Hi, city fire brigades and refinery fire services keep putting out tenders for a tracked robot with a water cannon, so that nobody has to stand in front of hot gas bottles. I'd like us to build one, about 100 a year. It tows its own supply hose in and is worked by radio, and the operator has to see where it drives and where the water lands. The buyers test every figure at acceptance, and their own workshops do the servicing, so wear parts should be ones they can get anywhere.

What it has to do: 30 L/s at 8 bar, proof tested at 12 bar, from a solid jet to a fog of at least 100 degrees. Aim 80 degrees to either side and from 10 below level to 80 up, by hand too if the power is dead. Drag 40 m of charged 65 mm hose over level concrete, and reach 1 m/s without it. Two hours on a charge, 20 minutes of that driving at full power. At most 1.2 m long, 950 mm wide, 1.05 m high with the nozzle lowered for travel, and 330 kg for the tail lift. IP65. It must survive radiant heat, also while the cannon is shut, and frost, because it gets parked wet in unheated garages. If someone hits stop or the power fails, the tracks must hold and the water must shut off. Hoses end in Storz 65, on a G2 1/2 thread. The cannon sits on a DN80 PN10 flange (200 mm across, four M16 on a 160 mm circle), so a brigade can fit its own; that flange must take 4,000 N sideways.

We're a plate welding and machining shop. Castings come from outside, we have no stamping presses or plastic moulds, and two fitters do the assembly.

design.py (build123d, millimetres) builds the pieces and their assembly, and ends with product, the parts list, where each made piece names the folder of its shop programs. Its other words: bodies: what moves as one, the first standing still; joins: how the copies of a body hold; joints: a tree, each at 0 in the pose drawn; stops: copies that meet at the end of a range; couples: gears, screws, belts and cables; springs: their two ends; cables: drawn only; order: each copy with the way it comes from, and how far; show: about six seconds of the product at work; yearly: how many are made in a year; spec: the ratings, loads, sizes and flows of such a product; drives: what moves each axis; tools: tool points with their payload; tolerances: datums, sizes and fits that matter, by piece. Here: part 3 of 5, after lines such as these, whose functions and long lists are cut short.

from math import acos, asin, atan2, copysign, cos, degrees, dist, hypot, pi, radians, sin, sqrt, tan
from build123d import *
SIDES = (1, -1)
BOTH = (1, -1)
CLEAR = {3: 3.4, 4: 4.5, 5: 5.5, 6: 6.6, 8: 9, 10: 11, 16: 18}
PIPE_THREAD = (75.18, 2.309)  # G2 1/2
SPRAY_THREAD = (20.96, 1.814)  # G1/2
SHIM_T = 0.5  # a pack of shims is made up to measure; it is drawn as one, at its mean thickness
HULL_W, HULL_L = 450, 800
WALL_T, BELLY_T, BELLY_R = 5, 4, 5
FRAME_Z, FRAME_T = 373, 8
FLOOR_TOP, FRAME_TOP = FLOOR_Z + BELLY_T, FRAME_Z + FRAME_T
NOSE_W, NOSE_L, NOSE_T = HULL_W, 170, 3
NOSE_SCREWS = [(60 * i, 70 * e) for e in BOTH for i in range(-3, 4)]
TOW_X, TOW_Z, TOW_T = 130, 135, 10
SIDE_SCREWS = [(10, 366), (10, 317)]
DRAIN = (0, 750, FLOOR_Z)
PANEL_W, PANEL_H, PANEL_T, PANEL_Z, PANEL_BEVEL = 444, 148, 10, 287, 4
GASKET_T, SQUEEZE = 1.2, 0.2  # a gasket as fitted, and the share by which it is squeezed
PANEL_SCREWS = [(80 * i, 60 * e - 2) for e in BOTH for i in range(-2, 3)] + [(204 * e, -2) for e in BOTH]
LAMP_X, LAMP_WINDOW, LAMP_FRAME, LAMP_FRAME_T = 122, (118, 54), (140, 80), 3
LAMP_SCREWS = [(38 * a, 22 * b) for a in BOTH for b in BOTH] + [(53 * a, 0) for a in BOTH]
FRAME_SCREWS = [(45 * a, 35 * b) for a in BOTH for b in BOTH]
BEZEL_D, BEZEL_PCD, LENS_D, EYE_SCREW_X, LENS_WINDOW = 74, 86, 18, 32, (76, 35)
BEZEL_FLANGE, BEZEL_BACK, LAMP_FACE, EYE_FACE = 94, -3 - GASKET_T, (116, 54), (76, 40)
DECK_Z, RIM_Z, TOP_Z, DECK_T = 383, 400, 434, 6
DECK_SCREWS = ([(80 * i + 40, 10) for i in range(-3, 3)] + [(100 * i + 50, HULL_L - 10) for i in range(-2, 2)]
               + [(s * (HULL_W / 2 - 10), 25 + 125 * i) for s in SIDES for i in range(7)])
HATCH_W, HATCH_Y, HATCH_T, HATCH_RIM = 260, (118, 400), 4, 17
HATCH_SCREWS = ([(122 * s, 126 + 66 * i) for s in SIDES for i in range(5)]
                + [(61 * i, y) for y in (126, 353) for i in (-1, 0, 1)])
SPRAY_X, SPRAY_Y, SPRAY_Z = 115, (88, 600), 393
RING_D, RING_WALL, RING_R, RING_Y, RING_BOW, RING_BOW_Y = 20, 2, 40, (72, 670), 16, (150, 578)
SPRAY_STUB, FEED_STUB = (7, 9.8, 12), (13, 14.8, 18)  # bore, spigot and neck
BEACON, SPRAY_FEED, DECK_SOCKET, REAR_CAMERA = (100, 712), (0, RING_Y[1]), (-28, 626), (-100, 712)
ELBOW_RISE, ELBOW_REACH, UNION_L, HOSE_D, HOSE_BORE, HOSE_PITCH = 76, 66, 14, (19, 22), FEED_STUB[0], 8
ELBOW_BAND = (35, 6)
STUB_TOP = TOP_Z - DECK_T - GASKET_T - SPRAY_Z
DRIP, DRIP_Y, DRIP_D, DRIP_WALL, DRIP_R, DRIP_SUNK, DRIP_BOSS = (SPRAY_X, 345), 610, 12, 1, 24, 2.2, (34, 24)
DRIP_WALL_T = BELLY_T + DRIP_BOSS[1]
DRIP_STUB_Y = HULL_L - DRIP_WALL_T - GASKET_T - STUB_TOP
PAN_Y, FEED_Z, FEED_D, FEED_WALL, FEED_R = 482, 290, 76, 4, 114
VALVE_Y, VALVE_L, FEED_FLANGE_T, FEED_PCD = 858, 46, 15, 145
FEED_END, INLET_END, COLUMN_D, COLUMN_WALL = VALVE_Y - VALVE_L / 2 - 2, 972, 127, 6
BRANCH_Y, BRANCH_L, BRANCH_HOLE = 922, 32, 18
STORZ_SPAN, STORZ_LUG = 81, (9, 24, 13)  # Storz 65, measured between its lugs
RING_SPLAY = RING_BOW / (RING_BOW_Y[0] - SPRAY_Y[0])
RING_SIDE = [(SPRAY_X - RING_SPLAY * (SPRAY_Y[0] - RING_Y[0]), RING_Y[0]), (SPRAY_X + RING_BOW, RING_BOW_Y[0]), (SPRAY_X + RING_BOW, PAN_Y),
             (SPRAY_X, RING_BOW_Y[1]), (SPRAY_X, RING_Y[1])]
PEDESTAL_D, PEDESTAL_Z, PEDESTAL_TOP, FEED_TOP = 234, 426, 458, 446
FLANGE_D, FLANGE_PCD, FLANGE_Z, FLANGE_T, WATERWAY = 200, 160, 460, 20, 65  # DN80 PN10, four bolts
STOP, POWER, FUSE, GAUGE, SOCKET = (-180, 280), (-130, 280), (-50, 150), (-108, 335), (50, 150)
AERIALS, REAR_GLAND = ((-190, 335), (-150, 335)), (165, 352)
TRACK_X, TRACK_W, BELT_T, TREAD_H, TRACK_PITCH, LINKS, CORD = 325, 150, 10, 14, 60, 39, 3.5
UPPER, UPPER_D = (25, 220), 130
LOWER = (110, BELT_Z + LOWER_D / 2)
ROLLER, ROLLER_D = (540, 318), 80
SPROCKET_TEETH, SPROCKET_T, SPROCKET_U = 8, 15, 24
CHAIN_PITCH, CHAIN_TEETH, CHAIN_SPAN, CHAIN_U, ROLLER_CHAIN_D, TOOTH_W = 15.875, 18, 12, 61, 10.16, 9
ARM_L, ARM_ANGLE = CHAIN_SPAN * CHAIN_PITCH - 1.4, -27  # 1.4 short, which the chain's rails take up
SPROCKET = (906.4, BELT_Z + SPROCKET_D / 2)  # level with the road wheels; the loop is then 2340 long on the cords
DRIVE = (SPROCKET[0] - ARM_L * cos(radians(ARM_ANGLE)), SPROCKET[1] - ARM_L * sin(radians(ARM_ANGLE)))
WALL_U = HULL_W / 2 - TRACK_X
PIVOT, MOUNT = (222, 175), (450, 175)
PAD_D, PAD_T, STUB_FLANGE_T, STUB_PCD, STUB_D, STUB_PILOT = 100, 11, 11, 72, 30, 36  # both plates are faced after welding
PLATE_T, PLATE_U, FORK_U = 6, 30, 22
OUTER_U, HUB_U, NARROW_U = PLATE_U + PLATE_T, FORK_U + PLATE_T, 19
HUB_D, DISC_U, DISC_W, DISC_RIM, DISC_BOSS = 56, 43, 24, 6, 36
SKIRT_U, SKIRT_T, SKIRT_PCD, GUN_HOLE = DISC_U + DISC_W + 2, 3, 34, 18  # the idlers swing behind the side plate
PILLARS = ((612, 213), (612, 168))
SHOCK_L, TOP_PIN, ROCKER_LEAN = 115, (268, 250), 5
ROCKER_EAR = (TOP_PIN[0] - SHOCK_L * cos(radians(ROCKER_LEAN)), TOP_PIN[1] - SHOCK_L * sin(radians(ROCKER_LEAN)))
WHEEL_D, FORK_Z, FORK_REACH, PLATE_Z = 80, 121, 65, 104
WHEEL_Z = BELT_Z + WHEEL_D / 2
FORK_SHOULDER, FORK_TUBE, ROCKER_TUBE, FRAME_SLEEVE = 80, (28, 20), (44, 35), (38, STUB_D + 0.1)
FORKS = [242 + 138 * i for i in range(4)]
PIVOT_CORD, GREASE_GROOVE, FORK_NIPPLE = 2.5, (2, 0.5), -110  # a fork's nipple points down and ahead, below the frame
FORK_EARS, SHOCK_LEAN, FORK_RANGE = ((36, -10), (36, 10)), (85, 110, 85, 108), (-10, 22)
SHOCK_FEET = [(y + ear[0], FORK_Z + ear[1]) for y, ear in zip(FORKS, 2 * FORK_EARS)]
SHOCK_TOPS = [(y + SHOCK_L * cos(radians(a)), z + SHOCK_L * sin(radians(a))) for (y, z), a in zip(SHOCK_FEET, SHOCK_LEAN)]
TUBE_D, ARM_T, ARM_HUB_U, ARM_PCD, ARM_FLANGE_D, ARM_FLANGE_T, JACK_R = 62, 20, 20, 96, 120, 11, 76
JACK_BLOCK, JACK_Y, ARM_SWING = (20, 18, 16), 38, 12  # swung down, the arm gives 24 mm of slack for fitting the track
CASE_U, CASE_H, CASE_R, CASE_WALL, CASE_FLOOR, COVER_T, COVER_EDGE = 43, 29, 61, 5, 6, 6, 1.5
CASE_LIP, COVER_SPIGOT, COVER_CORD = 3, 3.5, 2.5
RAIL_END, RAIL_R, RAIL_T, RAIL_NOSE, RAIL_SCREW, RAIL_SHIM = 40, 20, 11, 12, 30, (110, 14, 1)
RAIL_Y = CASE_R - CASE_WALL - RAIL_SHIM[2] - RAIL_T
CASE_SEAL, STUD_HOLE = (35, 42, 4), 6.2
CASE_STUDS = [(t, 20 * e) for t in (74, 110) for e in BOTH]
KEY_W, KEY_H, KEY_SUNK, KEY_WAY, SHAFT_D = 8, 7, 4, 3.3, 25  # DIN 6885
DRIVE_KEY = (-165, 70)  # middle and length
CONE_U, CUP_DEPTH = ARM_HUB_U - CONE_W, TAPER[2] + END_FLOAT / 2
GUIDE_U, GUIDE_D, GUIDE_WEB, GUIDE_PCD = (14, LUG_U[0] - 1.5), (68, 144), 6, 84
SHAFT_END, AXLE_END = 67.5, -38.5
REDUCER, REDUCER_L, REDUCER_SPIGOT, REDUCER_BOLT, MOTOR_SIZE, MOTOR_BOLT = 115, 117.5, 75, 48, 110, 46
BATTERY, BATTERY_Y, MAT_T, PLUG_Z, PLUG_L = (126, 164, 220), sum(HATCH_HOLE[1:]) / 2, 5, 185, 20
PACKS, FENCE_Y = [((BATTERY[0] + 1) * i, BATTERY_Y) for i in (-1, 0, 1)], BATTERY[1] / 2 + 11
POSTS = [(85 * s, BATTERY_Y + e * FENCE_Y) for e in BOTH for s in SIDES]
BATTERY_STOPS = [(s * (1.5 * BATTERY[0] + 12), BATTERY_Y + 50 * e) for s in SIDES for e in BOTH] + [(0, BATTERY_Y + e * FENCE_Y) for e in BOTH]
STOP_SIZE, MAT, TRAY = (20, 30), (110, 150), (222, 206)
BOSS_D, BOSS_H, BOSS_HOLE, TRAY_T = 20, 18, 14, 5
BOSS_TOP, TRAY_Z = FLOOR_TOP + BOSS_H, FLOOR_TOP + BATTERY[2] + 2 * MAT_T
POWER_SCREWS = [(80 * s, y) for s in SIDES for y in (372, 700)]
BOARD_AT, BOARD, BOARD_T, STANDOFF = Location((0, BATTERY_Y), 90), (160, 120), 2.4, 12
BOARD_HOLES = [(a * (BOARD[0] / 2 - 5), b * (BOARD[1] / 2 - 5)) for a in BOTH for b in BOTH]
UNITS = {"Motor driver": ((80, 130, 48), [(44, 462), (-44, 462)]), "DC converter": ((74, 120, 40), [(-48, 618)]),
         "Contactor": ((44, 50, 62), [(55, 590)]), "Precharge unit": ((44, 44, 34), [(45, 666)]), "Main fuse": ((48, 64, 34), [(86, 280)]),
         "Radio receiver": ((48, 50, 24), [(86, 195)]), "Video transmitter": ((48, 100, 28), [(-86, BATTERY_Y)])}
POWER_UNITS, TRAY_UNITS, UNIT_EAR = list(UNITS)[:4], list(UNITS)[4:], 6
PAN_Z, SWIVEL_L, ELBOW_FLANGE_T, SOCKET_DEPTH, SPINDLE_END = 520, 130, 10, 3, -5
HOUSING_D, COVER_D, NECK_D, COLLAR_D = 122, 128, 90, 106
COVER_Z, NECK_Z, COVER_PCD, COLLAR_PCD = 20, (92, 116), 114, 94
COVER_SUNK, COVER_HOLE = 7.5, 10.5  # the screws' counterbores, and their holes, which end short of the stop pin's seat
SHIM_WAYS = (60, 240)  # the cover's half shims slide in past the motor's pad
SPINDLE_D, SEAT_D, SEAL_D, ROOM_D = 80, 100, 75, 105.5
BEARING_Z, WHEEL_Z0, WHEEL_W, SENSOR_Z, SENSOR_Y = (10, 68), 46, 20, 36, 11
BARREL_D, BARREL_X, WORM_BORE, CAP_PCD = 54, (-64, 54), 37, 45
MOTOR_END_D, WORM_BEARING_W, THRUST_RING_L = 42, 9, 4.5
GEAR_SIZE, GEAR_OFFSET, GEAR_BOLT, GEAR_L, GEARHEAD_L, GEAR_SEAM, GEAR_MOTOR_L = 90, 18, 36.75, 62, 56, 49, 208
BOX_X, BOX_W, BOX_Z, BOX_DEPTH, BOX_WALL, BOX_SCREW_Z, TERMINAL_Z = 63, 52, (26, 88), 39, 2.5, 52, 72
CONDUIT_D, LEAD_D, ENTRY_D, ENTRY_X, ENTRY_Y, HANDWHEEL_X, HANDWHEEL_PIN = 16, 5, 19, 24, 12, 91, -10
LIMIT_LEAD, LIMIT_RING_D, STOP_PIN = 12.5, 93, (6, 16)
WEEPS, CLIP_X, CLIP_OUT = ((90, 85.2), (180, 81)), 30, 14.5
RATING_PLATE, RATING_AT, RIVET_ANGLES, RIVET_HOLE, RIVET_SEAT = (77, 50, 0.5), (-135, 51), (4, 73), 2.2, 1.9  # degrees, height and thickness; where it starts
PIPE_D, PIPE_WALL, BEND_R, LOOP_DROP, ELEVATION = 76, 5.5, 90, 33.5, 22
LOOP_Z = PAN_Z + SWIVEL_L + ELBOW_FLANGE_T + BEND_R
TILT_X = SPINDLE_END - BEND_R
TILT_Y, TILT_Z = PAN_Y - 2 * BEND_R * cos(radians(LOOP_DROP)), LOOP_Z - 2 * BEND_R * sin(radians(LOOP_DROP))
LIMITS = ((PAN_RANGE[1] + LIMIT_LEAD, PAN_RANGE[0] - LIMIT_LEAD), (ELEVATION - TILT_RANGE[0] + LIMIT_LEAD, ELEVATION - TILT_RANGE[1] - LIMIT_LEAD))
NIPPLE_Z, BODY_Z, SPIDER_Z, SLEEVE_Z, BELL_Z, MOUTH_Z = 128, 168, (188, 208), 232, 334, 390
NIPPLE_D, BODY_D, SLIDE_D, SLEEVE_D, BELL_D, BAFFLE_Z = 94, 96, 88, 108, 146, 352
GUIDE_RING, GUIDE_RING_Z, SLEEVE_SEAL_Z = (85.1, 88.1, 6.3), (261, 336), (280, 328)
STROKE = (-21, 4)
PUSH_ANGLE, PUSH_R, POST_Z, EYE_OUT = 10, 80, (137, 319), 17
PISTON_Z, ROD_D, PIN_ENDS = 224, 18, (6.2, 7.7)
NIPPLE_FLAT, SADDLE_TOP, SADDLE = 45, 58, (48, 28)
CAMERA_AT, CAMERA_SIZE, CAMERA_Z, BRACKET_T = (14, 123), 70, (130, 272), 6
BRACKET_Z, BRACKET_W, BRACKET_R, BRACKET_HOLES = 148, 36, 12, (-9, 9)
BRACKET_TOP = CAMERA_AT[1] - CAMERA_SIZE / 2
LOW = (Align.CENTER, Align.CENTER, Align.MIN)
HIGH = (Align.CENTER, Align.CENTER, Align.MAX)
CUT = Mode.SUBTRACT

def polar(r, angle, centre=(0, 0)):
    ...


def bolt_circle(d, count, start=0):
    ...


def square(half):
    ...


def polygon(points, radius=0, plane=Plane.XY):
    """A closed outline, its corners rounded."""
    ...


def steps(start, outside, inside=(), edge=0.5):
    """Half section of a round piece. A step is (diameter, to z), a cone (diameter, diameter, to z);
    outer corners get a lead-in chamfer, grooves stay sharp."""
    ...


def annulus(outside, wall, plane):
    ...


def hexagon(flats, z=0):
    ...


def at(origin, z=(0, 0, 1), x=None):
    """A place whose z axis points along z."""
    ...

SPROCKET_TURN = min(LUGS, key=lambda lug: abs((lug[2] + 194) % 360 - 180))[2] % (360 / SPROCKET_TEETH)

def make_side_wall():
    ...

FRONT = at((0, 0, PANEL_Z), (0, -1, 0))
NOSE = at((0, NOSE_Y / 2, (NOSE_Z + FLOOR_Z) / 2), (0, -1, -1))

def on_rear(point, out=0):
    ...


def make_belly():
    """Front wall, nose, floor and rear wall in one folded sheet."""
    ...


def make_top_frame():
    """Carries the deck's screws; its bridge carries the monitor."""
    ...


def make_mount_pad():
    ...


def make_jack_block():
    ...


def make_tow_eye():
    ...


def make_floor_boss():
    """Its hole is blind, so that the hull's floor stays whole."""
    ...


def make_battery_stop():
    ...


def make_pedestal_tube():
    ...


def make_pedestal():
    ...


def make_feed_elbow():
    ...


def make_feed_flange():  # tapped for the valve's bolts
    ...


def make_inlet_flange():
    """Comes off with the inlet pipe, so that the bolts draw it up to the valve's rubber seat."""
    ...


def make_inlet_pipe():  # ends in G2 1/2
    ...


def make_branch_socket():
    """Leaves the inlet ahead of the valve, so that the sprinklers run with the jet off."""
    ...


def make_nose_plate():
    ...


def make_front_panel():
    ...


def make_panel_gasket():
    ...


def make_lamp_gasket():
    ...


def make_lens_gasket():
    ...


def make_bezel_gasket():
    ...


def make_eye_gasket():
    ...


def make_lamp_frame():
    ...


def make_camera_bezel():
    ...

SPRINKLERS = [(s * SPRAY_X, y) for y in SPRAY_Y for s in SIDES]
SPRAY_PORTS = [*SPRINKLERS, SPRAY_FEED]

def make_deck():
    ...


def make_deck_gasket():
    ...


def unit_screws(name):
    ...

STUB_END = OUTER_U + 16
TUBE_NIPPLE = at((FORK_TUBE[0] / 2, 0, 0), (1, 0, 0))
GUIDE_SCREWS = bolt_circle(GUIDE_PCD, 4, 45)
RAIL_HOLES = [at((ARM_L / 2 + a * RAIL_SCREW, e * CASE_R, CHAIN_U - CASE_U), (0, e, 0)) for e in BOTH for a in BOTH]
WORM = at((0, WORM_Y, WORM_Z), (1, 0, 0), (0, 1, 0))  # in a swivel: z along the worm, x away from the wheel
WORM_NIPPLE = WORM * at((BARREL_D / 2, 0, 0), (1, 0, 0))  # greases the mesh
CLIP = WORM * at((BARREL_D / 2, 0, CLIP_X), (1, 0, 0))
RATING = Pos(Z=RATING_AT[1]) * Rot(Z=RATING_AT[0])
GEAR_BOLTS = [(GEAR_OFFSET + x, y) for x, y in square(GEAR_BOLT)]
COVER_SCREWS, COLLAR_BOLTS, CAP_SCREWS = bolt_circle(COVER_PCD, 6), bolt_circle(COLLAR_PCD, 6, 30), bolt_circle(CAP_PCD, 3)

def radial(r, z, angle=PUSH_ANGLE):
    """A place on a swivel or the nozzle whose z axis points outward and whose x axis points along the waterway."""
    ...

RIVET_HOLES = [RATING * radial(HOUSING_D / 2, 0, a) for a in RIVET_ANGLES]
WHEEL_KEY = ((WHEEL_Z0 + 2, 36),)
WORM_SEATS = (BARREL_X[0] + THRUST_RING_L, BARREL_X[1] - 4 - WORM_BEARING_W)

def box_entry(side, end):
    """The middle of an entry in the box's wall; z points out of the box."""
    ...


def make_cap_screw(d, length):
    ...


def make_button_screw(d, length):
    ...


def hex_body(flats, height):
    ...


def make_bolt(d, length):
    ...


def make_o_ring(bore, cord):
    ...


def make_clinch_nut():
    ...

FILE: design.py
def make_motor_brake():
    with BuildPart() as brake:
        revolve(steps(-225, [(100, -200), (92, -194), (100, -180)], [(19.2, -180)], 2), Axis.Z)
    return brake.part


def make_motor_encoder():
    with BuildPart() as encoder:
        revolve(steps(-255, [(60, -225)], [(0, -248), (19.2, -225)], 2), Axis.Z)
    return encoder.part


def make_motor_rotor():
    with BuildPart() as rotor:
        revolve(steps(-245, [(19, -150), (56, -30), (19, 40)]), Axis.Z)
        with Locations((9.5, 0, 22)):
            Box(5, 5.98, 28)
    return rotor.part


def make_valve():
    """Wafer butterfly valve DN65 with its actuator; z runs along the flow."""
    with BuildPart() as valve:
        Cylinder(59, VALVE_L)
        with Locations(at((0, 0, 0), (1, 0, 0))):
            Cylinder(17, 96, align=LOW)
        with BuildSketch(Plane.YZ.offset(95)):
            RectangleRounded(72, 80, 10)
        extrude(amount=98)
        with Locations(at((150, 0, 40), (0, 0, 1))):  # the hand override
            Cylinder(6, 6, align=LOW)
            with Locations((0, 0, 6)):
                Cylinder(18, 8, align=LOW)
        Hole(WATERWAY / 2)
        with Locations(at((20, 0, 0), (1, 0, 0))):
            Hole(6.05, 70)
    return valve.part


def make_valve_disc():
    with BuildPart() as disc:
        revolve(steps(-6, [(20, WATERWAY - 0.2, -1), (WATERWAY - 0.2, 1), (WATERWAY - 0.2, 20, 6)], edge=0), Axis.Z)
        with Locations(at((20, 0, 0), (1, 0, 0))):
            Cylinder(6, 139)
    return disc.part


def make_hose_coupling():  # Storz 65 on G2 1/2
    with BuildPart() as coupling:
        revolve(steps(-20, [(88, 8), (112, 30)], [(PIPE_THREAD[0], 0), (64, 30)], 1.5), Axis.Z)
        with PolarLocations((STORZ_SPAN + STORZ_LUG[0]) / 2, 2):
            with Locations((0, 0, 30)):
                Box(*STORZ_LUG, align=LOW)
        with PolarLocations(56, 6, 30):
            with Locations((0, 0, 10)):
                Box(8, 8, 18, align=LOW)
    return coupling.part


def make_sprinkler_body():
    with BuildPart() as body:
        add(hex_body(26, 11))
        revolve(steps(-DECK_T - 12, [(SPRAY_THREAD[0], 0)]), Axis.Z)
        Hole(3.5)
    return body.part


def make_sprinkler_head():
    with BuildPart() as head:
        extrude(hexagon(20, 11), 12)
        revolve(steps(23, [(22, 42)], edge=1.5), Axis.Z)
        Hole(3.5, 33)
        with Locations((0, 0, 31)):
            with PolarLocations(8, 3):
                Box(14, 5, 3, mode=CUT)
    return head.part


def make_lamp():
    with BuildPart() as lamp:
        with BuildSketch():
            RectangleRounded(*LAMP_FACE, 4)
        extrude(amount=-38)
        with Locations((0, 0, -38)):
            with GridLocations(10, 1, 9, 1):
                Box(4, 60, 24, mode=CUT)
        with Locations(LAMP_SCREWS):
            Hole(1.5, 8)
    return lamp.part


def make_lamp_lens():
    with BuildPart() as lens:
        with BuildSketch():
            RectangleRounded(75, 34, 6)
        extrude(amount=1.5)
        with GridLocations(37, 1, 2, 1):
            Cone(16, 13.5, 4.5, align=LOW)
        Cylinder(2.2, 3, align=LOW)
        extrude(hexagon(2, 1.8), 2, mode=CUT)
    return lens.part


def make_front_camera():
    with BuildPart() as camera:
        with BuildSketch():
            RectangleRounded(*EYE_FACE, 5)
        extrude(amount=-32)
        Cylinder(LENS_D / 2, 11, align=LOW)
        with GridLocations(2 * EYE_SCREW_X, 1, 2, 1):
            Hole(1.5, 7)
    return camera.part


def camera_outline(z, grow=0):
    half = CAMERA_SIZE / 2 + grow
    return polygon([(-half + 7, -half), (half - 7, -half), (half, -half + 22), (half, half), (-half, half), (-half, -half + 22)], 9, Plane.XY.offset(z))


def make_nozzle_camera():
    with BuildPart() as camera:
        extrude(camera_outline(CAMERA_Z[0]), CAMERA_Z[1] - CAMERA_Z[0] - 36)
        with Locations([(s * CAMERA_SIZE / 2, y, CAMERA_Z[0] + 4) for s in SIDES for y in (-1.5, -7.5)]):
            Cylinder(1.5, CAMERA_Z[1] - CAMERA_Z[0] - 42, align=LOW)
        with Locations([at((0, -CAMERA_SIZE / 2, BRACKET_Z + z), (0, -1, 0)) for z in BRACKET_HOLES]):
            Hole(2.5, 9)
    return camera.part


def make_camera_front():
    with BuildPart() as front:
        extrude(camera_outline(CAMERA_Z[1] - 36), 36)
        extrude(camera_outline(CAMERA_Z[1], -5), -3, mode=CUT)
        revolve(steps(CAMERA_Z[1] - 3, [(30, CAMERA_Z[1] + 1)], [(0, CAMERA_Z[1] - 2), (10, 16, CAMERA_Z[1] - 1), (23, CAMERA_Z[1] + 1)]), Axis.Z)
    return front.part


def make_camera_lights():
    with BuildPart() as lights:
        extrude(camera_outline(CAMERA_Z[1] - 3, -5.2), 1.5)
        with Locations((0, 1, CAMERA_Z[1] - 1.5)):
            with PolarLocations(21, 14):
                Cone(2.6, 1.5, 1.5, align=LOW)
        Hole(15.2, 2 * CAMERA_Z[1])
    return lights.part


def make_camera_hood():
    half, end = CAMERA_SIZE / 2, CAMERA_Z[1] + 20
    with BuildPart() as hood:
        extrude(camera_outline(CAMERA_Z[0] + 4, 2.5), end - CAMERA_Z[0] - 4)
        extrude(camera_outline(CAMERA_Z[0]), 2 * end, mode=CUT)
        extrude(polygon([(2, CAMERA_Z[0]), (2, end - 58), (half - 7, end), (half - 7, end + 5), (-half - 5, end + 5), (-half - 5, CAMERA_Z[0])],
                        plane=Plane.YZ), CAMERA_SIZE, both=True, mode=CUT)
    return hood.part


def make_actuator():
    """Linear actuator with its motor alongside; z runs along the rod, the eyes lie along x."""
    rear = POST_Z[0]
    with BuildPart() as actuator:
        extrude(polygon([(-22, -24), (26, -24), (30, 40), (16, 70), (-22, 70)], 14, Plane.XY.offset(rear + 10)), 48)
        chamfer(actuator.edges().group_by(Axis.Z)[0], 2)
        with BuildSketch(Plane.XY.offset(rear + 58)):
            RectangleRounded(34, 34, 6)
        extrude(amount=62)
        with BuildSketch(Plane.XY.offset(rear + 108)):
            RectangleRounded(36, 36, 6)
        extrude(amount=12)
        with Locations([at((s * 18, -8, rear + 114), (s, 0, 0)) for s in SIDES]):
            Hole(2.5, 1.2)
        with Locations(at((26, -2, rear + 42), (1, 0, 0))):
            Cylinder(8, 3.5, align=LOW)
        with Locations((0, 0, rear + 58)):
            Cylinder(12.5, 91, align=LOW)
            with Locations((3, 45)):
                Cylinder(20, 38, align=LOW)
        with Locations((EYE_OUT, 0, rear + 6)):
            Box(12, 18, 12)
        with Locations(at((EYE_OUT, 0, rear), (1, 0, 0))):
            Cylinder(9, 12)
            Hole(5)
        revolve(steps(PISTON_Z + STROKE[0], [(ROD_D + 3.2, PISTON_Z + 8 + STROKE[1]), (ROD_D + 0.1, POST_Z[1])], edge=0), Axis.Z, mode=CUT)
    return actuator.part


def make_actuator_cap():
    with BuildPart() as cap:
        revolve(steps(POST_Z[0] + 96, [(39, POST_Z[0] + 99), (13, POST_Z[0] + 104)]), Axis.Z)
        with Locations([(0, 14 * e, POST_Z[0] + 99) for e in BOTH]):
            Hole(2.5, 1.5)
    return cap.part


def make_actuator_rod():
    with BuildPart() as rod:
        revolve(steps(PISTON_Z, [(ROD_D + 3, PISTON_Z + 8), (ROD_D, POST_Z[1] - 11), (11, POST_Z[1] - 6)], edge=0), Axis.Z)
        with Locations(at((0, 0, POST_Z[1]), (1, 0, 0))):
            Cylinder(8.5, 12)
            Hole(5)
    return rod.part


def make_gearhead():
    """90 frame gearhead, a case and its lid; z is its output, which lies off centre."""
    with BuildPart() as head:
        for start, end in ((0, GEAR_SEAM), (GEAR_SEAM, GEARHEAD_L)):
            with BuildPart() as half:
                with BuildSketch(Plane((GEAR_OFFSET, 0, -start))):
                    RectangleRounded(GEAR_SIZE, GEAR_SIZE, 6)
                extrude(amount=start - end)
                chamfer(half.edges().filter_by(Plane.XY), 0.8)
        revolve(steps(0, [(WORM_BORE - 0.05, 4)], [(0, 2.5), (30, 4)]), Axis.Z)
        revolve(steps(-30, [(15.1, -24.1), (34, -11.9), (15.1, 4)], edge=0), Axis.Z, mode=CUT)
        with Locations(GEAR_BOLTS):
            Hole(CLEAR[6] / 2)
    return head.part


def make_gear_motor():
    with BuildPart() as motor:
        with BuildSketch(Plane.XY.offset(-GEARHEAD_L)):
            with Locations((GEAR_OFFSET, 0)):
                RectangleRounded(GEAR_SIZE, GEAR_SIZE, 8)
        extrude(amount=GEARHEAD_L - GEAR_L)
        with Locations((GEAR_OFFSET, 0)):  # the brake's hood has a rim round its sunk end
            add(revolve(steps(-GEAR_MOTOR_L, [(80, 88, 4 - GEAR_MOTOR_L), (88, -180), (83, -GEAR_L)], [(73, 70, 1.5 - GEAR_MOTOR_L), (0, -GEAR_L)]),
                        Axis.Z, mode=Mode.PRIVATE))
        with Locations([at((GEAR_OFFSET + 36, 0, z), (1, 0, 0)) for z in (-93, -168)]):  # caps of the brushes and the brake
            Cone(15, 9, 12, align=LOW)
        fillet(motor.edges().filter_by(GeomType.CIRCLE).group_by(Axis.X)[-1], 4)
        with Locations(GEAR_BOLTS):
            Hole(CLEAR[6] / 2, GEAR_L)
    return motor.part


def make_gear_shaft():
    with BuildPart() as shaft:
        revolve(steps(-29, [(14.98, -24), (32, -12), (14.98, 30)]), Axis.Z)
        with Locations((7.5, 0, 15)):
            Box(4, 4.98, 18)
    return shaft.part


def make_limit_switch():
    with BuildPart() as switch:
        revolve(steps(-12, [(8, 16.5), (6, 20.5)]), Axis.Z)
    return switch.part


def make_conduit_clip():
    with BuildPart() as clip:
        add(hex_body(10, 5))
        revolve(steps(-4, [(5, 0)], edge=0), Axis.Z)
        extrude(annulus(CONDUIT_D + 5, 2.5, Plane.XZ.shift_origin((0, 0, CLIP_OUT))), 6, both=True)
    return clip.part


def make_drive_rivet():
    with BuildPart() as rivet:
        revolve(steps(-4, [(2, 0), (4, 0.4), (4, 2, 1.4)], edge=0), Axis.Z)
    return rivet.part


def make_terminal_block():
    with BuildPart() as block:
        Box(34, 18, 15, align=LOW)
        with Locations((0, 0, 15)):
            with GridLocations(4, 12, 8, 2):
                Hole(1.2, 4)
        Hole(CLEAR[4] / 2)
    return block.part


def make_grease_nipple():
    with BuildPart() as nipple:
        add(hex_body(7, 4))
        revolve(steps(-5, [(6, 0), (4, 7), (4, 6.5, 8.5), (6.5, 3.5, 11)], edge=0), Axis.Z)
    return nipple.part

def make_battery():
    """A pack with a sunk handle. Its shrouded, keyed plug lies in a recess, so that it slides past the posts."""
    with BuildPart() as battery:
        with BuildSketch():
            RectangleRounded(*BATTERY[:2], 8)
        extrude(amount=BATTERY[2])
        with Locations((0, 0, BATTERY[2])):
            Box(76, 100, 34, align=HIGH, mode=CUT)
            Box(20, 100, 10, align=HIGH)
        with Locations((0, (BATTERY[1] - PLUG_L) / 2, PLUG_Z)):
            Box(76, PLUG_L, 2 * (BATTERY[2] - PLUG_Z), mode=CUT)
            Box(36, PLUG_L, 18)
    return battery.part


def make_unit(name):
    """A cased unit on a base with two ears, ribbed on top."""
    width, length, height = UNITS[name][0]
    with BuildPart() as unit:
        with BuildSketch():
            RectangleRounded(width, length + 4 * UNIT_EAR, 3)
        extrude(amount=3)
        if name == "Contactor":
            Cylinder(width / 2, height - 8, align=LOW)
            with GridLocations(1, 22, 1, 2):
                Cylinder(4, height, align=LOW)
        else:
            Box(width, length, height, align=LOW)
            with Locations((0, 0, height)):
                with GridLocations(9, 1, int(width // 9) - 1, 1):
                    Box(4, length - 24, 10, mode=CUT)
        with GridLocations(1, length + 2 * UNIT_EAR, 1, 2):
            Hole(CLEAR[4] / 2)
    return unit.part


def make_panel_device(head, thread=22, behind=34):
    """A button, gauge or socket; head is its outline in front of the wall."""
    with BuildPart() as device:
        revolve(steps(-behind, [(thread - 3, -16), (thread, 0), *head], edge=1), Axis.Z)
    return device.part


def make_gland(bore):
    with BuildPart() as gland:
        add(hex_body(26, 8))
        revolve(steps(-14, [(20, 0), (24, 17), (24, bore + 3, 21)], edge=0), Axis.Z)
        Hole(bore / 2)
    return gland.part


def make_monitor_socket():
    """Bulkhead socket, drawn with the keyed plug of the monitor's conduit in it."""
    with BuildPart() as socket:
        add(hex_body(26, 6))
        revolve(steps(-14, [(20, 0), (21, 8), (27, 20), (23, 26)], edge=0), Axis.Z)
    return socket.part


def make_drain_valve():
    with BuildPart() as drain:
        add(hex_body(26, 5))
        revolve(steps(-12, [(20, 0)], edge=0), Axis.Z)
    return drain.part


def make_drip_valve():  # drawn shut, as under pressure
    shank = DRIP_WALL_T + 12
    with BuildPart() as valve:
        add(hex_body(27, 12))
        revolve(steps(-shank, [(SPRAY_THREAD[0], 0)]), Axis.Z)
        Cylinder(7, 16, align=LOW)
        with Locations(Pos(Z=16), Pos(Z=-shank) * FLIP):
            Hole(SPRAY_STUB[0] / 2, 20)
    return valve.part


def make_aerial():
    with BuildPart() as aerial:
        revolve(steps(-14, [(20, 0), (25, 6), (16, 30)]), Axis.Z)
        with Locations(at((0, 0, 22), (0, -1, 0))):
            Cone(7, 5, 80, align=LOW)
    return aerial.part


def make_beacon():
    """Sounder and flasher, lying along y on a foot."""
    with BuildPart() as beacon:
        revolve(steps(-14, [(20, 0), (34, 5), (20, 20)]), Axis.Z)
        with Locations(at((0, -48, 43), (0, 1, 0))):
            Cylinder(27, 128, align=LOW)
    return beacon.part


def make_beacon_dome():
    with BuildPart() as dome:
        Cylinder(26.5, 8, align=LOW)
        with Locations((0, 0, 8)):
            Sphere(26.5, 0, 90, align=LOW)
    return dome.part


def make_rear_camera():
    """Looks back over the deck's edge, 11 degrees down, from a foot like the beacon's."""
    with BuildPart() as camera:
        revolve(steps(-14, [(20, 0), (34, 5), (20, 20)]), Axis.Z)
        with Locations(at((0, -16, 38), (0, 1, -0.2))):
            Cylinder(20, 56, align=LOW)
            with Locations((0, 0, 56)):
                Hole(9, 3)
    return camera.part


def make_spray_elbow():
    """Feeds the spray ring through the deck."""
    mouth = Plane(at((0, ELBOW_REACH - UNION_L, ELBOW_RISE), (0, 1, 0)))
    with BuildPart() as elbow:
        with BuildLine():
            FilletPolyline((0, 0, 8), (0, 0, ELBOW_RISE), mouth.origin, radius=24)
        sweep(annulus(32, 16 - HOSE_BORE / 2, Plane.XY.offset(8)))
        extrude(hexagon(30), 8)
        revolve(steps(-DECK_T - 12, [(SPRAY_THREAD[0], 0)]), Axis.Z)
        Hole(HOSE_BORE / 2, DECK_T + 12)
        for plane in (mouth.offset(-ELBOW_BAND[1]), Plane.XY.offset(18)):  # a band at each end
            extrude(annulus(ELBOW_BAND[0], 4, plane), ELBOW_BAND[1])
        with Locations(at((0, 17, ELBOW_RISE - 24), (1, 0, 0))):  # the lug inside its bend
            Cylinder(5, 18)
        with Locations([at((9 * s, 17, ELBOW_RISE - 24), (s, 0, 0)) for s in SIDES]):
            Hole(2.5, 1.5)
        extrude(annulus(SPRAY_THREAD[0], (SPRAY_THREAD[0] - HOSE_BORE) / 2, mouth), UNION_L)
    return elbow.part


HOSE_ENDS = [at((SPRAY_FEED[0], SPRAY_FEED[1] + ELBOW_REACH, TOP_Z + ELBOW_RISE), (0, 1, 0)), at((FEED_D / 2 + BRANCH_L, BRANCH_Y, FEED_Z), (1, 0, 0))]
HOSE_WAY, HOSE_TAIL = [(12, 850, 509), (62, 903, 491), (108, 902, 425), (126, 920, 340)], 10


def make_spray_hose():
    """Corrugated hose from the inlet's branch up to the deck."""
    first, last = (Plane(end) for end in HOSE_ENDS)
    line = Edge.make_spline([first.offset(HOSE_TAIL).origin, *HOSE_WAY, last.offset(HOSE_TAIL).origin], [first.z_dir, -last.z_dir])
    count = 2 * round(line.length / HOSE_PITCH)
    stations = [(first.origin, first.z_dir), *((line @ (i / count), line % (i / count)) for i in range(count + 1)), (last.origin, -last.z_dir)]
    planes = [first]
    for origin, along in stations[1:]:
        planes.append(Plane(origin, planes[-1].x_dir - along * planes[-1].x_dir.dot(along), along))
    sizes = [HOSE_D[0], *(HOSE_D[i % 2] for i in range(count + 1)), HOSE_D[0]]
    with BuildPart() as hose:
        add(Solid.make_loft([Wire.make_circle(d / 2, plane) for d, plane in zip(sizes, planes)], ruled=True))
        add(Solid.make_loft([Wire.make_circle(HOSE_BORE / 2, plane) for plane in (planes[0], *planes[1::2], planes[-1])], ruled=True), mode=CUT)
    return hose.part


def make_hose_nut():
    with BuildPart() as nut:
        with Locations((0, 0, 1 - UNION_L)):
            add(hex_body(30, UNION_L + 7))
        revolve(steps(-UNION_L, [(SPRAY_THREAD[0], 0), (HOSE_D[0], HOSE_TAIL)], edge=0), Axis.Z, mode=CUT)
    return nut.part


# ---------------------------------------------------------------- places

UP, DOWN = (0, 0, 1), (0, 0, -1)
FLIP = Rot(X=180)


def across(s, u, centre, way=1, turn=0):
    """A place in the running gear of side s; z points outward (way 1) or inward."""
    return at((s * (TRACK_X + u), *centre), (s * way, 0, 0), (0, *polar(1, turn)))


def upright(s, u, thickness, centre=(0, 0), turn=0):
    """The place of a flat plate that is drawn as seen from the left; its inner face is at u."""
    return at((min(s * (TRACK_X + u), s * (TRACK_X + u + thickness)), *centre), (1, 0, 0), (0, *polar(1, turn)))


def pairs(u, centres, turn=0):
    """Both sides, each centre, outward and inward."""
    return [across(s, way * u, c, way, turn) for s in SIDES for c in centres for way in BOTH]


def singles(u, centres, way=1, turn=0):
    return [across(s, u, c, way, turn) for s in SIDES for c in centres]


def twin_plates(u, centres):
    return [upright(s, v, PLATE_T, c) for s in SIDES for c in centres for v in (u, -u - PLATE_T)]


def on(frames, *spots):
    """Each spot, a point or a place, in each frame."""
    return [frame * (spot if isinstance(spot, Location) else Pos(*spot)) for frame in frames for spot in spots]


def lifted(points, z, flip=False):
    return [Pos(*p, z) * FLIP if flip else Pos(*p, z) for p in points]


def leaning(s, foot, angle):
    return at((s * TRACK_X, *foot), (0, *polar(1, angle)), (0, *polar(1, angle + 90)))


WORLD = [Location()]
PANEL = FRONT * Pos(Z=GASKET_T)
LAMPS = [PANEL * Pos(s * LAMP_X, 0, -LAMP_FRAME_T - GASKET_T) for s in SIDES]
DRIP_STUB = at((DRIP[0], DRIP_STUB_Y, DRIP[1]), (0, 1, 0))
HINGES, WHEELS = [(y, FORK_Z) for y in FORKS], [(y + FORK_REACH, WHEEL_Z) for y in FORKS]
FORK_TUBES = singles(0, HINGES, turn=FORK_NIPPLE)
IDLERS, MOUNTS = (UPPER, LOWER), (PIVOT, MOUNT)
ARMS = singles(0, [DRIVE], turn=ARM_ANGLE)
RAILS = on(ARMS, *[Pos(ARM_L / 2, 0, CHAIN_U) * Rot(Z=a) * Pos(Y=RAIL_Y) for a in (0, 180)])
SHAFTS, AXLES = (singles(0, [c], turn=SPROCKET_TURN) for c in (DRIVE, SPROCKET))
DRIVEN = [frame for pair in zip(SHAFTS, AXLES) for frame in pair]
GUIDES = on(AXLES, Location(), FLIP)
MOTOR_X, MOTOR_Y = HULL_W / 2 - WALL_T - REDUCER / 2, DRIVE[0] - REDUCER_L
MOTORS = [at((s * MOTOR_X, MOTOR_Y, DRIVE[1]), (0, 1, 0)) for s in SIDES]
JACKS = [at((s * (HULL_W / 2 + 8), DRIVE[0], DRIVE[1] + JACK_R), (0, 1, 0), UP) for s in SIDES]
VALVE = at((0, VALVE_Y, FEED_Z), (0, 1, 0))
VALVE_GRIP = VALVE_L / 2 + FEED_FLANGE_T
POWER_Z, TRAY_TOP, BOARD_Z = BOSS_TOP + TRAY_T, TRAY_Z + TRAY_T, TRAY_Z + STANDOFF
SWIVELS = [at((0, PAN_Y, PAN_Z)), at((TILT_X, TILT_Y, TILT_Z), (-1, 0, 0))]
WORMS = on(SWIVELS, WORM)
GEARS = on(WORMS, (0, 0, BARREL_X[0]))
BOXES = on(SWIVELS, at((BOX_X + GASKET_T, 0, sum(BOX_Z) / 2), (1, 0, 0)))
JET_WAY = (0, -cos(radians(ELEVATION)), sin(radians(ELEVATION)))
JET = at((0, TILT_Y, TILT_Z), JET_WAY)
PUSH, CAMERA = JET * Rot(Z=PUSH_ANGLE) * Pos(X=PUSH_R), JET * Pos(*CAMERA_AT)
POST_PLACES = [JET * radial(0, z) for z in POST_Z]
EYES = [JET * radial(PUSH_R + out, z) for out, z in zip((EYE_OUT, 0), POST_Z)]

PLACES = {
    # Hull
    "Belly": WORLD, "Top frame": [Pos(Z=FRAME_Z)],
    "Side wall": [upright(s, WALL_U - WALL_T, WALL_T) for s in SIDES],
    "Side screw": singles(WALL_U, SIDE_SCREWS), "Drain valve": [at(DRAIN, DOWN)], "Mount pad": singles(WALL_U, MOUNTS),
    "Jack block": singles(WALL_U, [(DRIVE[0] + JACK_Y, DRIVE[1] + JACK_R)]),
    "Tow eye": [at((s * TOW_X - TOW_T / 2, HULL_L, TOW_Z), (1, 0, 0)) for s in SIDES],
    "Floor boss": lifted(POSTS + POWER_SCREWS, FLOOR_TOP), "Battery stop": lifted(BATTERY_STOPS, FLOOR_TOP),
    "Panel nut": on([FRONT], *lifted(PANEL_SCREWS, -BELLY_T, True)),
    "Pedestal tube": [Pos(0, PAN_Y, FRAME_TOP)], "Pedestal": [Pos(Y=PAN_Y)], "Pedestal seal": [Pos(0, PAN_Y, TOP_Z - DECK_T / 2)],
    "Feed elbow": [Pos(0, PAN_Y, FEED_Z)], "Feed flange": [VALVE * Pos(Z=-VALVE_GRIP)], "Inlet flange": [VALVE * Pos(Z=VALVE_L / 2)],
    "Inlet pipe": [at((0, 0, FEED_Z), (0, 1, 0))], "Branch socket": [at((FEED_D / 2, BRANCH_Y, FEED_Z), (1, 0, 0))],
    "Valve": [VALVE], "Valve disc": [VALVE], "Hose coupling": [at((0, INLET_END, FEED_Z), (0, 1, 0))],
    "Valve bolt": on([VALVE], *lifted(bolt_circle(FEED_PCD, 4, 45), VALVE_GRIP)),
    "Nose plate": [NOSE], "Nose screw": on([NOSE], *lifted(NOSE_SCREWS, NOSE_T)),
    # Front panel
    "Panel gasket": [FRONT], "Front panel": [PANEL], "Panel screw": on([PANEL], *lifted(PANEL_SCREWS, PANEL_T)),
    "Lamp frame": LAMPS, "Lamp gasket": on(LAMPS, (0, 0, LAMP_FRAME_T)),
    **dict.fromkeys(("Lens gasket", "Lamp", "Lamp lens"), on(LAMPS, (0, 0, -GASKET_T))),
    "Lamp screw": on(LAMPS, *lifted(LAMP_SCREWS, LAMP_FRAME_T)), "Frame screw": on(LAMPS, *lifted(FRAME_SCREWS, 0, True)),
    "Camera bezel": [PANEL], "Bezel screw": on([PANEL], *lifted(bolt_circle(BEZEL_PCD, 4, 45), BEZEL_BACK, True)), "Bezel gasket": [PANEL * Pos(Z=-GASKET_T)],
    **dict.fromkeys(("Eye gasket", "Front camera"), [PANEL * Pos(Z=BEZEL_BACK - GASKET_T)]),
    "Eye screw": on([PANEL], *[(e * EYE_SCREW_X, 0, 5) for e in BOTH]),
    # Deck
    "Deck gasket": [Pos(Z=FRAME_TOP)], "Deck": WORLD, "Deck screw": lifted(DECK_SCREWS, RIM_Z),
    "Hatch gasket": [Pos(Z=TOP_Z)], "Hatch": [Pos(Z=TOP_Z + GASKET_T)], "Hatch screw": lifted(HATCH_SCREWS, TOP_Z + GASKET_T + HATCH_T),
    "Spray ring": [Pos(Z=SPRAY_Z)], "Spray stub": [*lifted(SPRINKLERS, SPRAY_Z), DRIP_STUB], "Feed stub": [Pos(*SPRAY_FEED, SPRAY_Z)],
    "Spray gasket": on([*lifted(SPRAY_PORTS, SPRAY_Z), DRIP_STUB], (0, 0, STUB_TOP)),
    "Spray plug": [at((s * RING_SIDE[0][0], RING_Y[0], SPRAY_Z), (s * RING_SPLAY, 1, 0), UP) for s in SIDES],
    "Drip pipe": [Pos(DRIP[0], DRIP_Y, DRIP[1])], "Drip boss": [on_rear(DRIP, -BELLY_T) * FLIP], "Drip valve": [on_rear(DRIP)],
    "Spray elbow": [Pos(*SPRAY_FEED, TOP_Z)], "Spray hose": WORLD, "Hose nut": HOSE_ENDS,
    "Sprinkler": lifted(SPRINKLERS, TOP_Z), "Sprinkler head": lifted(SPRINKLERS, TOP_Z),
    "Beacon": [Pos(*BEACON, TOP_Z)], "Beacon dome": [at((BEACON[0], BEACON[1] - 48, TOP_Z + 43), (0, -1, 0))],
    "Monitor socket": [Pos(*DECK_SOCKET, TOP_Z)], "Rear camera": [Pos(*REAR_CAMERA, TOP_Z)], "Gland": [on_rear(REAR_GLAND)],
    "Gland nut": (lifted((BEACON, DECK_SOCKET, REAR_CAMERA), TOP_Z - DECK_T, True) + [Pos(*DRAIN[:2], FLOOR_TOP)]
                  + [on_rear(p, -BELLY_T) * FLIP for p in (REAR_GLAND, *AERIALS)]),
    # Electrics
    "Stop button": [on_rear(STOP)], "Power switch": [on_rear(POWER)], "Branch fuse": [on_rear(FUSE)],
    "Charge gauge": [on_rear(GAUGE)], "Charge socket": [on_rear(SOCKET)],
    "Device nut": [on_rear(p, -BELLY_T) * FLIP for p in (STOP, POWER, GAUGE, FUSE, SOCKET)], "Aerial": [on_rear(p) for p in AERIALS],
    "Battery pad": lifted(PACKS, FLOOR_TOP) + lifted([(s * (MAT[0] + 1) / 2, BATTERY_Y) for s in SIDES], TRAY_Z, True),
    "Battery": lifted(PACKS, FLOOR_TOP + MAT_T),
    "Battery post": lifted(POSTS, BOSS_TOP), "Control tray": [Pos(Z=TRAY_Z)], "Tray screw": lifted(POSTS, TRAY_TOP),
    "Power plate": [Pos(Z=BOSS_TOP)], "Plate screw": lifted(POWER_SCREWS, POWER_Z),
    **{name: lifted(spots, POWER_Z if name in POWER_UNITS else TRAY_TOP) for name, (_, spots) in UNITS.items()},
    "Power screw": [p for name in POWER_UNITS for p in lifted(unit_screws(name), POWER_Z + 3)],
    "Radio screw": [p for name in TRAY_UNITS for p in lifted(unit_screws(name), TRAY_TOP + 3)],
    "Standoff": on([BOARD_AT], *lifted(BOARD_HOLES, TRAY_Z)), "Control board": [BOARD_AT * Pos(Z=BOARD_Z)],
    "Board screw": on([BOARD_AT], *lifted(BOARD_HOLES, BOARD_Z + BOARD_T)),
    # Track frames
    "Stub axle": singles(0, MOUNTS), "Stub flange": singles(WALL_U + PAD_T, MOUNTS),
    "Stub bolt": on(singles(WALL_U + PAD_T + STUB_FLANGE_T, MOUNTS), *bolt_circle(STUB_PCD, 4, 45)),
    "Pivot cap": singles(0, [PIVOT]), "Mount cap": singles(0, [MOUNT]),
    "Frame plate": twin_plates(PLATE_U, [(0, 0)]), "Frame sleeve": singles(0, [MOUNT]),
    "Roller post": [upright(s, -5, 10) for s in SIDES], "Roller hub": singles(0, [ROLLER]), "Roller axle": singles(0, [ROLLER]),
    "Roller bearing": pairs(NARROW_U - 14, [ROLLER]), "Top roller": pairs(0, [ROLLER]),
    "Rocker plate": twin_plates(FORK_U, [(0, 0)]), "Rocker tube": singles(0, [PIVOT]), "Rocker bush": pairs(0, [PIVOT]),
    "Rocker seal": pairs((HUB_U + PLATE_U) / 2, [PIVOT]), "Rocker nipple": singles(STUB_END, [PIVOT]),
    "Idler hub": singles(0, IDLERS), "Idler axle": singles(0, IDLERS), "Idler bearing": pairs(HUB_U - 14, IDLERS),
    "Upper idler": pairs(0, [UPPER]), "Lower idler": pairs(0, [LOWER]),
    "Axle washer": pairs(DISC_U + DISC_W, (*IDLERS, ROLLER)), "Axle nut": pairs(DISC_U + DISC_W + 6, (*IDLERS, ROLLER)),
    "Fork plate": twin_plates(FORK_U, HINGES), "Fork tube": FORK_TUBES, "Fork bush": pairs(0, HINGES),
    "Fork seal": pairs((HUB_U + PLATE_U) / 2, HINGES), "Fork nipple": on(FORK_TUBES, TUBE_NIPPLE),
    "Fork screw": singles(OUTER_U, HINGES), "Fork spacer": singles(-OUTER_U, HINGES, -1),
    "Fork washer": singles(OUTER_U - FORK_SHOULDER, HINGES, -1), "Fork nut": singles(OUTER_U - FORK_SHOULDER - 2.5, HINGES, -1),
    "Road wheel": singles(0, WHEELS), "Wheel axle": singles(0, WHEELS), "Wheel bearing": pairs(NARROW_U - 14, WHEELS),
    "Wheel spacer": pairs(NARROW_U, WHEELS), "Wheel screw": pairs(HUB_U, WHEELS),
    "Damper": [leaning(s, *shock) for s in SIDES for shock in ((ROCKER_EAR, ROCKER_LEAN), *zip(SHOCK_FEET, SHOCK_LEAN))],
    "Damper pin": singles(-27.5, (ROCKER_EAR, *SHOCK_FEET)),
    "Damper bolt": singles(OUTER_U, (TOP_PIN, *SHOCK_TOPS)), "Damper nut": singles(-OUTER_U, (TOP_PIN, *SHOCK_TOPS), -1),
    "Side plate": [upright(s, SKIRT_U, SKIRT_T) for s in SIDES], "Plate pillar": singles(0, PILLARS), "Pillar bolt": singles(PLATE_U, PILLARS, -1),
    "Pillar nut": singles(SKIRT_U + SKIRT_T, PILLARS), "Cap screw": on(singles(SKIRT_U + SKIRT_T, [PIVOT]), *bolt_circle(SKIRT_PCD, 4)),
    "Track": [upright(s, 0, 0) for s in SIDES],
    # Final drives
    "Arm tube": ARMS, "Arm flange": [across(s, WALL_U, DRIVE, turn=90 - 90 * s) for s in SIDES], "Arm hub": singles(0, [SPROCKET]),
    "Arm plate": [upright(s, -ARM_T / 2, ARM_T, DRIVE, ARM_ANGLE) for s in SIDES], "Arm seal": on(ARMS, (0, 0, WALL_U - WALL_T / 2)),
    "Shaft seal": on(ARMS, (0, 0, WALL_U - WALL_T - 3)),
    "Arm washer": on(singles(WALL_U + ARM_FLANGE_T, [DRIVE]), *bolt_circle(ARM_PCD, 4, 45)),
    "Arm bolt": on(singles(WALL_U + ARM_FLANGE_T + 2, [DRIVE]), *bolt_circle(ARM_PCD, 4, 45)),
    "Jack bolt": on(JACKS, (0, 0, 72)), "Jack nut": on(JACKS, (0, 0, JACK_Y + JACK_BLOCK[0] / 2)),
    "Drive shaft": SHAFTS, "Drive bearing": on(SHAFTS, (0, 0, CASE_U - 15)),
    "Sprocket axle": AXLES, "Sprocket shim": on(AXLES, (0, 0, -CONE_U)),
    "Sprocket inner ring": pairs(CONE_U, [SPROCKET]), "Sprocket outer ring": pairs(ARM_HUB_U - CUP_DEPTH, [SPROCKET]),
    "Track sprocket": on(AXLES, (0, 0, SPROCKET_U), (0, 0, -SPROCKET_U - SPROCKET_T)),
    "Guide ring": GUIDES, "Guide screw": on(GUIDES, *lifted(GUIDE_SCREWS, SPROCKET_U - GUIDE_WEB, True)),
    "Short spacer": on(AXLES, (0, 0, ARM_HUB_U), (0, 0, -SPROCKET_U), (0, 0, SPROCKET_U + SPROCKET_T)), "Chain wheel": DRIVEN,
    "Reducer key": on(SHAFTS, (SHAFT_D / 2 - KEY_SUNK, 0, DRIVE_KEY[0])),
    "Shaft cap": [p for s in SIDES for p in (across(s, SHAFT_END + 0.5, DRIVE), across(s, SHAFT_END + 0.5, SPROCKET), across(s, AXLE_END - 0.5, SPROCKET, -1))],
    "Chain": [upright(s, CHAIN_U, 0, DRIVE, ARM_ANGLE) for s in SIDES],
    "Chain case": on(ARMS, (0, 0, CASE_U)), "Chain cover": on(ARMS, (0, 0, CASE_U + CASE_H)),
    "Case seal": on(ARMS, *[(t, 0, u) for u in (CASE_U + CASE_FLOOR - CASE_SEAL[2], CASE_U + CASE_H + 1) for t in (0, ARM_L)]),
    "Chain rail": RAILS, "Rail shim": on(RAILS, Pos(Y=RAIL_T) * Rot(X=-90)), "Rail screw": on(on(ARMS, (0, 0, CASE_U)), *RAIL_HOLES),
    "Cover seal": on(ARMS, (0, 0, CASE_U + CASE_H + COVER_SPIGOT / 2)), "Reducer screw": on(singles(WALL_U, [DRIVE]), *square(REDUCER_BOLT)),
    "Case spacer": on(ARMS, *CASE_STUDS), "Case stud": on(ARMS, *lifted(CASE_STUDS, CASE_U + CASE_H + COVER_T + 6)),
    "Case nut": on(ARMS, *lifted(CASE_STUDS, CASE_U + CASE_H + COVER_T)),
    "Reducer": singles(WALL_U - WALL_T, [DRIVE], turn=180), "Reducer output": on(SHAFTS, (0, 0, WALL_U - WALL_T)), "Reducer input": MOTORS,
    "Drive motor": MOTORS, "Motor rotor": MOTORS, "Motor brake": MOTORS, "Motor encoder": MOTORS,
    "Motor screw": on(MOTORS, *lifted(square(MOTOR_BOLT), -12, True)),
    # Monitor
    "Flange gasket": [Pos(0, PAN_Y, PEDESTAL_TOP)], "Monitor flange": [Pos(0, PAN_Y, FLANGE_Z)], "Riser": [Pos(0, PAN_Y, FLANGE_Z + FLANGE_T)],
    "Flange stud": on([Pos(Y=PAN_Y)], *lifted(bolt_circle(FLANGE_PCD, 4, 45), FLANGE_Z + FLANGE_T + 17)),
    "Flange nut": on([Pos(Y=PAN_Y)], *lifted(bolt_circle(FLANGE_PCD, 4, 45), FLANGE_Z + FLANGE_T)),
    **dict.fromkeys(("Spindle", "Swivel cover", "Limit ring", "Worm wheel", "Spindle nut", "Swivel housing"), SWIVELS),
    "Swivel bearing": on(SWIVELS, *[(0, 0, z) for z in BEARING_Z]), "Wheel key": on(SWIVELS, (SPINDLE_D / 2 - 3, 0, WHEEL_KEY[0][0])),
    "Swivel seal": on(SWIVELS, (0, 0, 100), (0, 0, SWIVEL_L - 9)),
    "Limit screw": [frame * radial(LIMIT_RING_D / 2, SENSOR_Z, a) for frame, angles in zip(SWIVELS, LIMITS) for a in angles],
    "Stop pin": on(SWIVELS, radial(BOX_X - STOP_PIN[1], SENSOR_Z, 0)), "Conduit clip": [SWIVELS[0] * CLIP], "Rating plate": [SWIVELS[0] * RATING],
    "Plate rivet": [SWIVELS[0] * hole * Pos(Z=RATING_PLATE[2]) for hole in RIVET_HOLES],
    **dict.fromkeys(("Limit switch", "Switch nut"), on(SWIVELS, *[at((BOX_X, e * SENSOR_Y, SENSOR_Z), (1, 0, 0)) for e in BOTH])),
    "Cover screw": on(SWIVELS, *lifted(COVER_SCREWS, COVER_SUNK, True)), "Cover shim": on(SWIVELS, *[Pos(Z=COVER_Z - SHIM_T) * Rot(Z=a) for a in SHIM_WAYS]),
    "Grease nipple": on(SWIVELS, at((*polar(COVER_D / 2, 30), 5), (*polar(1, 30), 0), UP), WORM_NIPPLE),
    "Conduit grommet": [box * box_entry(side, end) for box, end in zip(BOXES, BOTH) for side in BOTH],
    "Lead grommet": [box * box_entry(side, -end) for box, end in zip(BOXES, BOTH) for side in BOTH],
    "Switch box": BOXES, "Box gasket": on(BOXES, (0, 0, -GASKET_T)), "Box screw": on(BOXES, (0, BOX_SCREW_Z - sum(BOX_Z) / 2, BOX_DEPTH)),
    "Terminal block": on(SWIVELS, at((BOX_X, 0, TERMINAL_Z), (1, 0, 0))), "Terminal screw": on(SWIVELS, at((BOX_X + 15, 0, TERMINAL_Z), (1, 0, 0))),
    "Worm": WORMS, "Worm cap": WORMS, "Worm screw": on(WORMS, *lifted(CAP_SCREWS, BARREL_X[1] + 5)),
    "Motor-end bearing": on(WORMS, (0, 0, WORM_SEATS[0])), "Hand-end bearing": on(WORMS, (0, 0, WORM_SEATS[1])),
    "Thrust ring": GEARS, "Worm shim": on(WORMS, (0, 0, WORM_SEATS[1] + WORM_BEARING_W)),
    "Handwheel": on(WORMS, (0, 0, HANDWHEEL_X)), "Handwheel pin": on(WORMS, at((-10, 0, HANDWHEEL_X + HANDWHEEL_PIN), (1, 0, 0))),
    "Gearhead": GEARS, "Gear motor": GEARS, "Gear shaft": GEARS, "Gear screw": on(GEARS, *lifted(GEAR_BOLTS, -GEAR_L, True)),
    "Elbow flange": on(SWIVELS, (0, 0, SWIVEL_L)), "Collar stud": on(SWIVELS, *lifted(COLLAR_BOLTS, SWIVEL_L + ELBOW_FLANGE_T + 7)),
    "Collar nut": on(SWIVELS, *lifted(COLLAR_BOLTS, SWIVEL_L + ELBOW_FLANGE_T)),
    "Loop pipe": [Pos(0, PAN_Y, LOOP_Z - BEND_R)],
    # Nozzle
    **dict.fromkeys(("Nozzle elbow", "Nozzle nipple", "Nozzle body", "Pattern sleeve", "Spider", "Stem", "Baffle"), [JET]),
    "Sleeve seal": [JET * Pos(Z=z) for z in SLEEVE_SEAL_Z], "Sleeve guide": [JET * Pos(Z=z) for z in GUIDE_RING_Z],
    "Nipple seal": [JET * Pos(Z=BODY_Z + 2)],
    "Baffle nut": [JET * Pos(Z=BAFFLE_Z + 8)], "Stem nut": [JET * Pos(Z=BAFFLE_Z + 16.4)],
    "Rear post": POST_PLACES[:1], "Front post": POST_PLACES[1:], "Post saddle": [JET * Pos(Z=POST_Z[1]) * Rot(Z=PUSH_ANGLE)],
    "Post washer": [eye * Pos(Z=end) for eye, end in zip(EYES, PIN_ENDS)],
    "Post screw": [EYES[0] * Pos(Z=PIN_ENDS[0] + 2.5)], "Sleeve screw": [EYES[1] * Pos(Z=PIN_ENDS[1] + 2.5)],
    "Actuator": [PUSH], "Actuator rod": [PUSH], "Actuator cap": [PUSH * Pos(3, 45)],
    "Camera bracket": [JET * Pos(Z=BRACKET_Z)],

    "Bracket screw": on([JET], *[radial(NIPPLE_FLAT + BRACKET_T, BRACKET_Z + z, 180) for z in BRACKET_HOLES],
                        *[at((CAMERA_AT[0], BRACKET_TOP - BRACKET_T, BRACKET_Z + z), (0, -1, 0)) for z in BRACKET_HOLES]),
    **dict.fromkeys(("Nozzle camera", "Camera front", "Camera lights", "Camera hood"), [CAMERA]),
}
PLACES["End screw"] = on(PLACES["Shaft cap"], (0, 0, 3))
BEARINGS = {"Roller": (20, 47, 14), "Idler": (20, 47, 14), "Wheel": (20, 47, 14), "Drive": (25, 52, 15), "Swivel": (80, 100, 10),
            "Motor-end": (25, MOTOR_END_D, WORM_BEARING_W), "Hand-end": (20, WORM_BORE, WORM_BEARING_W)}
for kind in BEARINGS:
    PLACES[f"{kind} inner ring"] = PLACES[f"{kind} outer ring"] = PLACES.pop(f"{kind} bearing")


def placed(name, piece):
    return [place * piece for place in PLACES[name]]


if __name__ == "__main__":
    assembly = Compound(children=[
        *placed("Belly", make_belly()),  # Belly
        *placed("Top frame", make_top_frame()),  # Top frame
        *placed("Side wall", make_side_wall()),  # Side wall
        *placed("Side screw", make_button_screw(5, 8)),  # Side screw
        *placed("Drain valve", make_drain_valve()),  # Drain valve
        *placed("Mount pad", make_mount_pad()),  # Mount pad
        *placed("Jack block", make_jack_block()),  # Jack block
        *placed("Tow eye", make_tow_eye()),  # Tow eye
        *placed("Floor boss", make_floor_boss()),  # Floor boss
        *placed("Battery stop", make_battery_stop()),  # Battery stop
        *placed("Panel nut", make_clinch_nut()),  # Panel nut
        *placed("Pedestal tube", make_pedestal_tube()),  # Pedestal tube
        *placed("Pedestal", make_pedestal()),  # Pedestal
        *placed("Pedestal seal", make_o_ring(229, 3)),  # Pedestal seal
        *placed("Feed elbow", make_feed_elbow()),  # Feed elbow
        *placed("Feed flange", make_feed_flange()),  # Feed flange
        *placed("Inlet flange", make_inlet_flange()),  # Inlet flange
        *placed("Inlet pipe", make_inlet_pipe()),  # Inlet pipe
        *placed("Branch socket", make_branch_socket()),  # Branch socket
        *placed("Valve", make_valve()),  # Valve
        *placed("Valve disc", make_valve_disc()),  # Valve disc
        *placed("Hose coupling", make_hose_coupling()),  # Hose coupling
        *placed("Valve bolt", make_bolt(16, 80)),  # Valve bolt
        *placed("Nose plate", make_nose_plate()),  # Nose plate
        *placed("Nose screw", make_button_screw(4, 8)),  # Nose screw
        *placed("Panel gasket", make_panel_gasket()),  # Panel gasket
        *placed("Front panel", make_front_panel()),  # Front panel
        *placed("Panel screw", make_button_screw(6, 20)),  # Panel screw
        *placed("Lamp frame", make_lamp_frame()),  # Lamp frame
        *placed("Lamp gasket", make_lamp_gasket()),  # Lamp gasket
        *placed("Lens gasket", make_lens_gasket()),  # Lens gasket
        *placed("Lamp", make_lamp()),  # Lamp
        *placed("Lamp lens", make_lamp_lens()),  # Lamp lens
        *placed("Lamp screw", make_button_screw(3, 10)),  # Lamp screw
        *placed("Frame screw", make_cap_screw(4, 10)),  # Frame screw
        *placed("Camera bezel", make_camera_bezel()),  # Camera bezel
        *placed("Bezel screw", make_cap_screw(3, 10)),  # Bezel screw
        *placed("Bezel gasket", make_bezel_gasket()),  # Bezel gasket
        *placed("Eye gasket", make_eye_gasket()),  # Eye gasket
        *placed("Front camera", make_front_camera()),  # Front camera
        *placed("Eye screw", make_button_screw(3, 16)),  # Eye screw
        *placed("Deck gasket", make_deck_gasket()),  # Deck gasket
        *placed("Deck", make_deck()),  # Deck
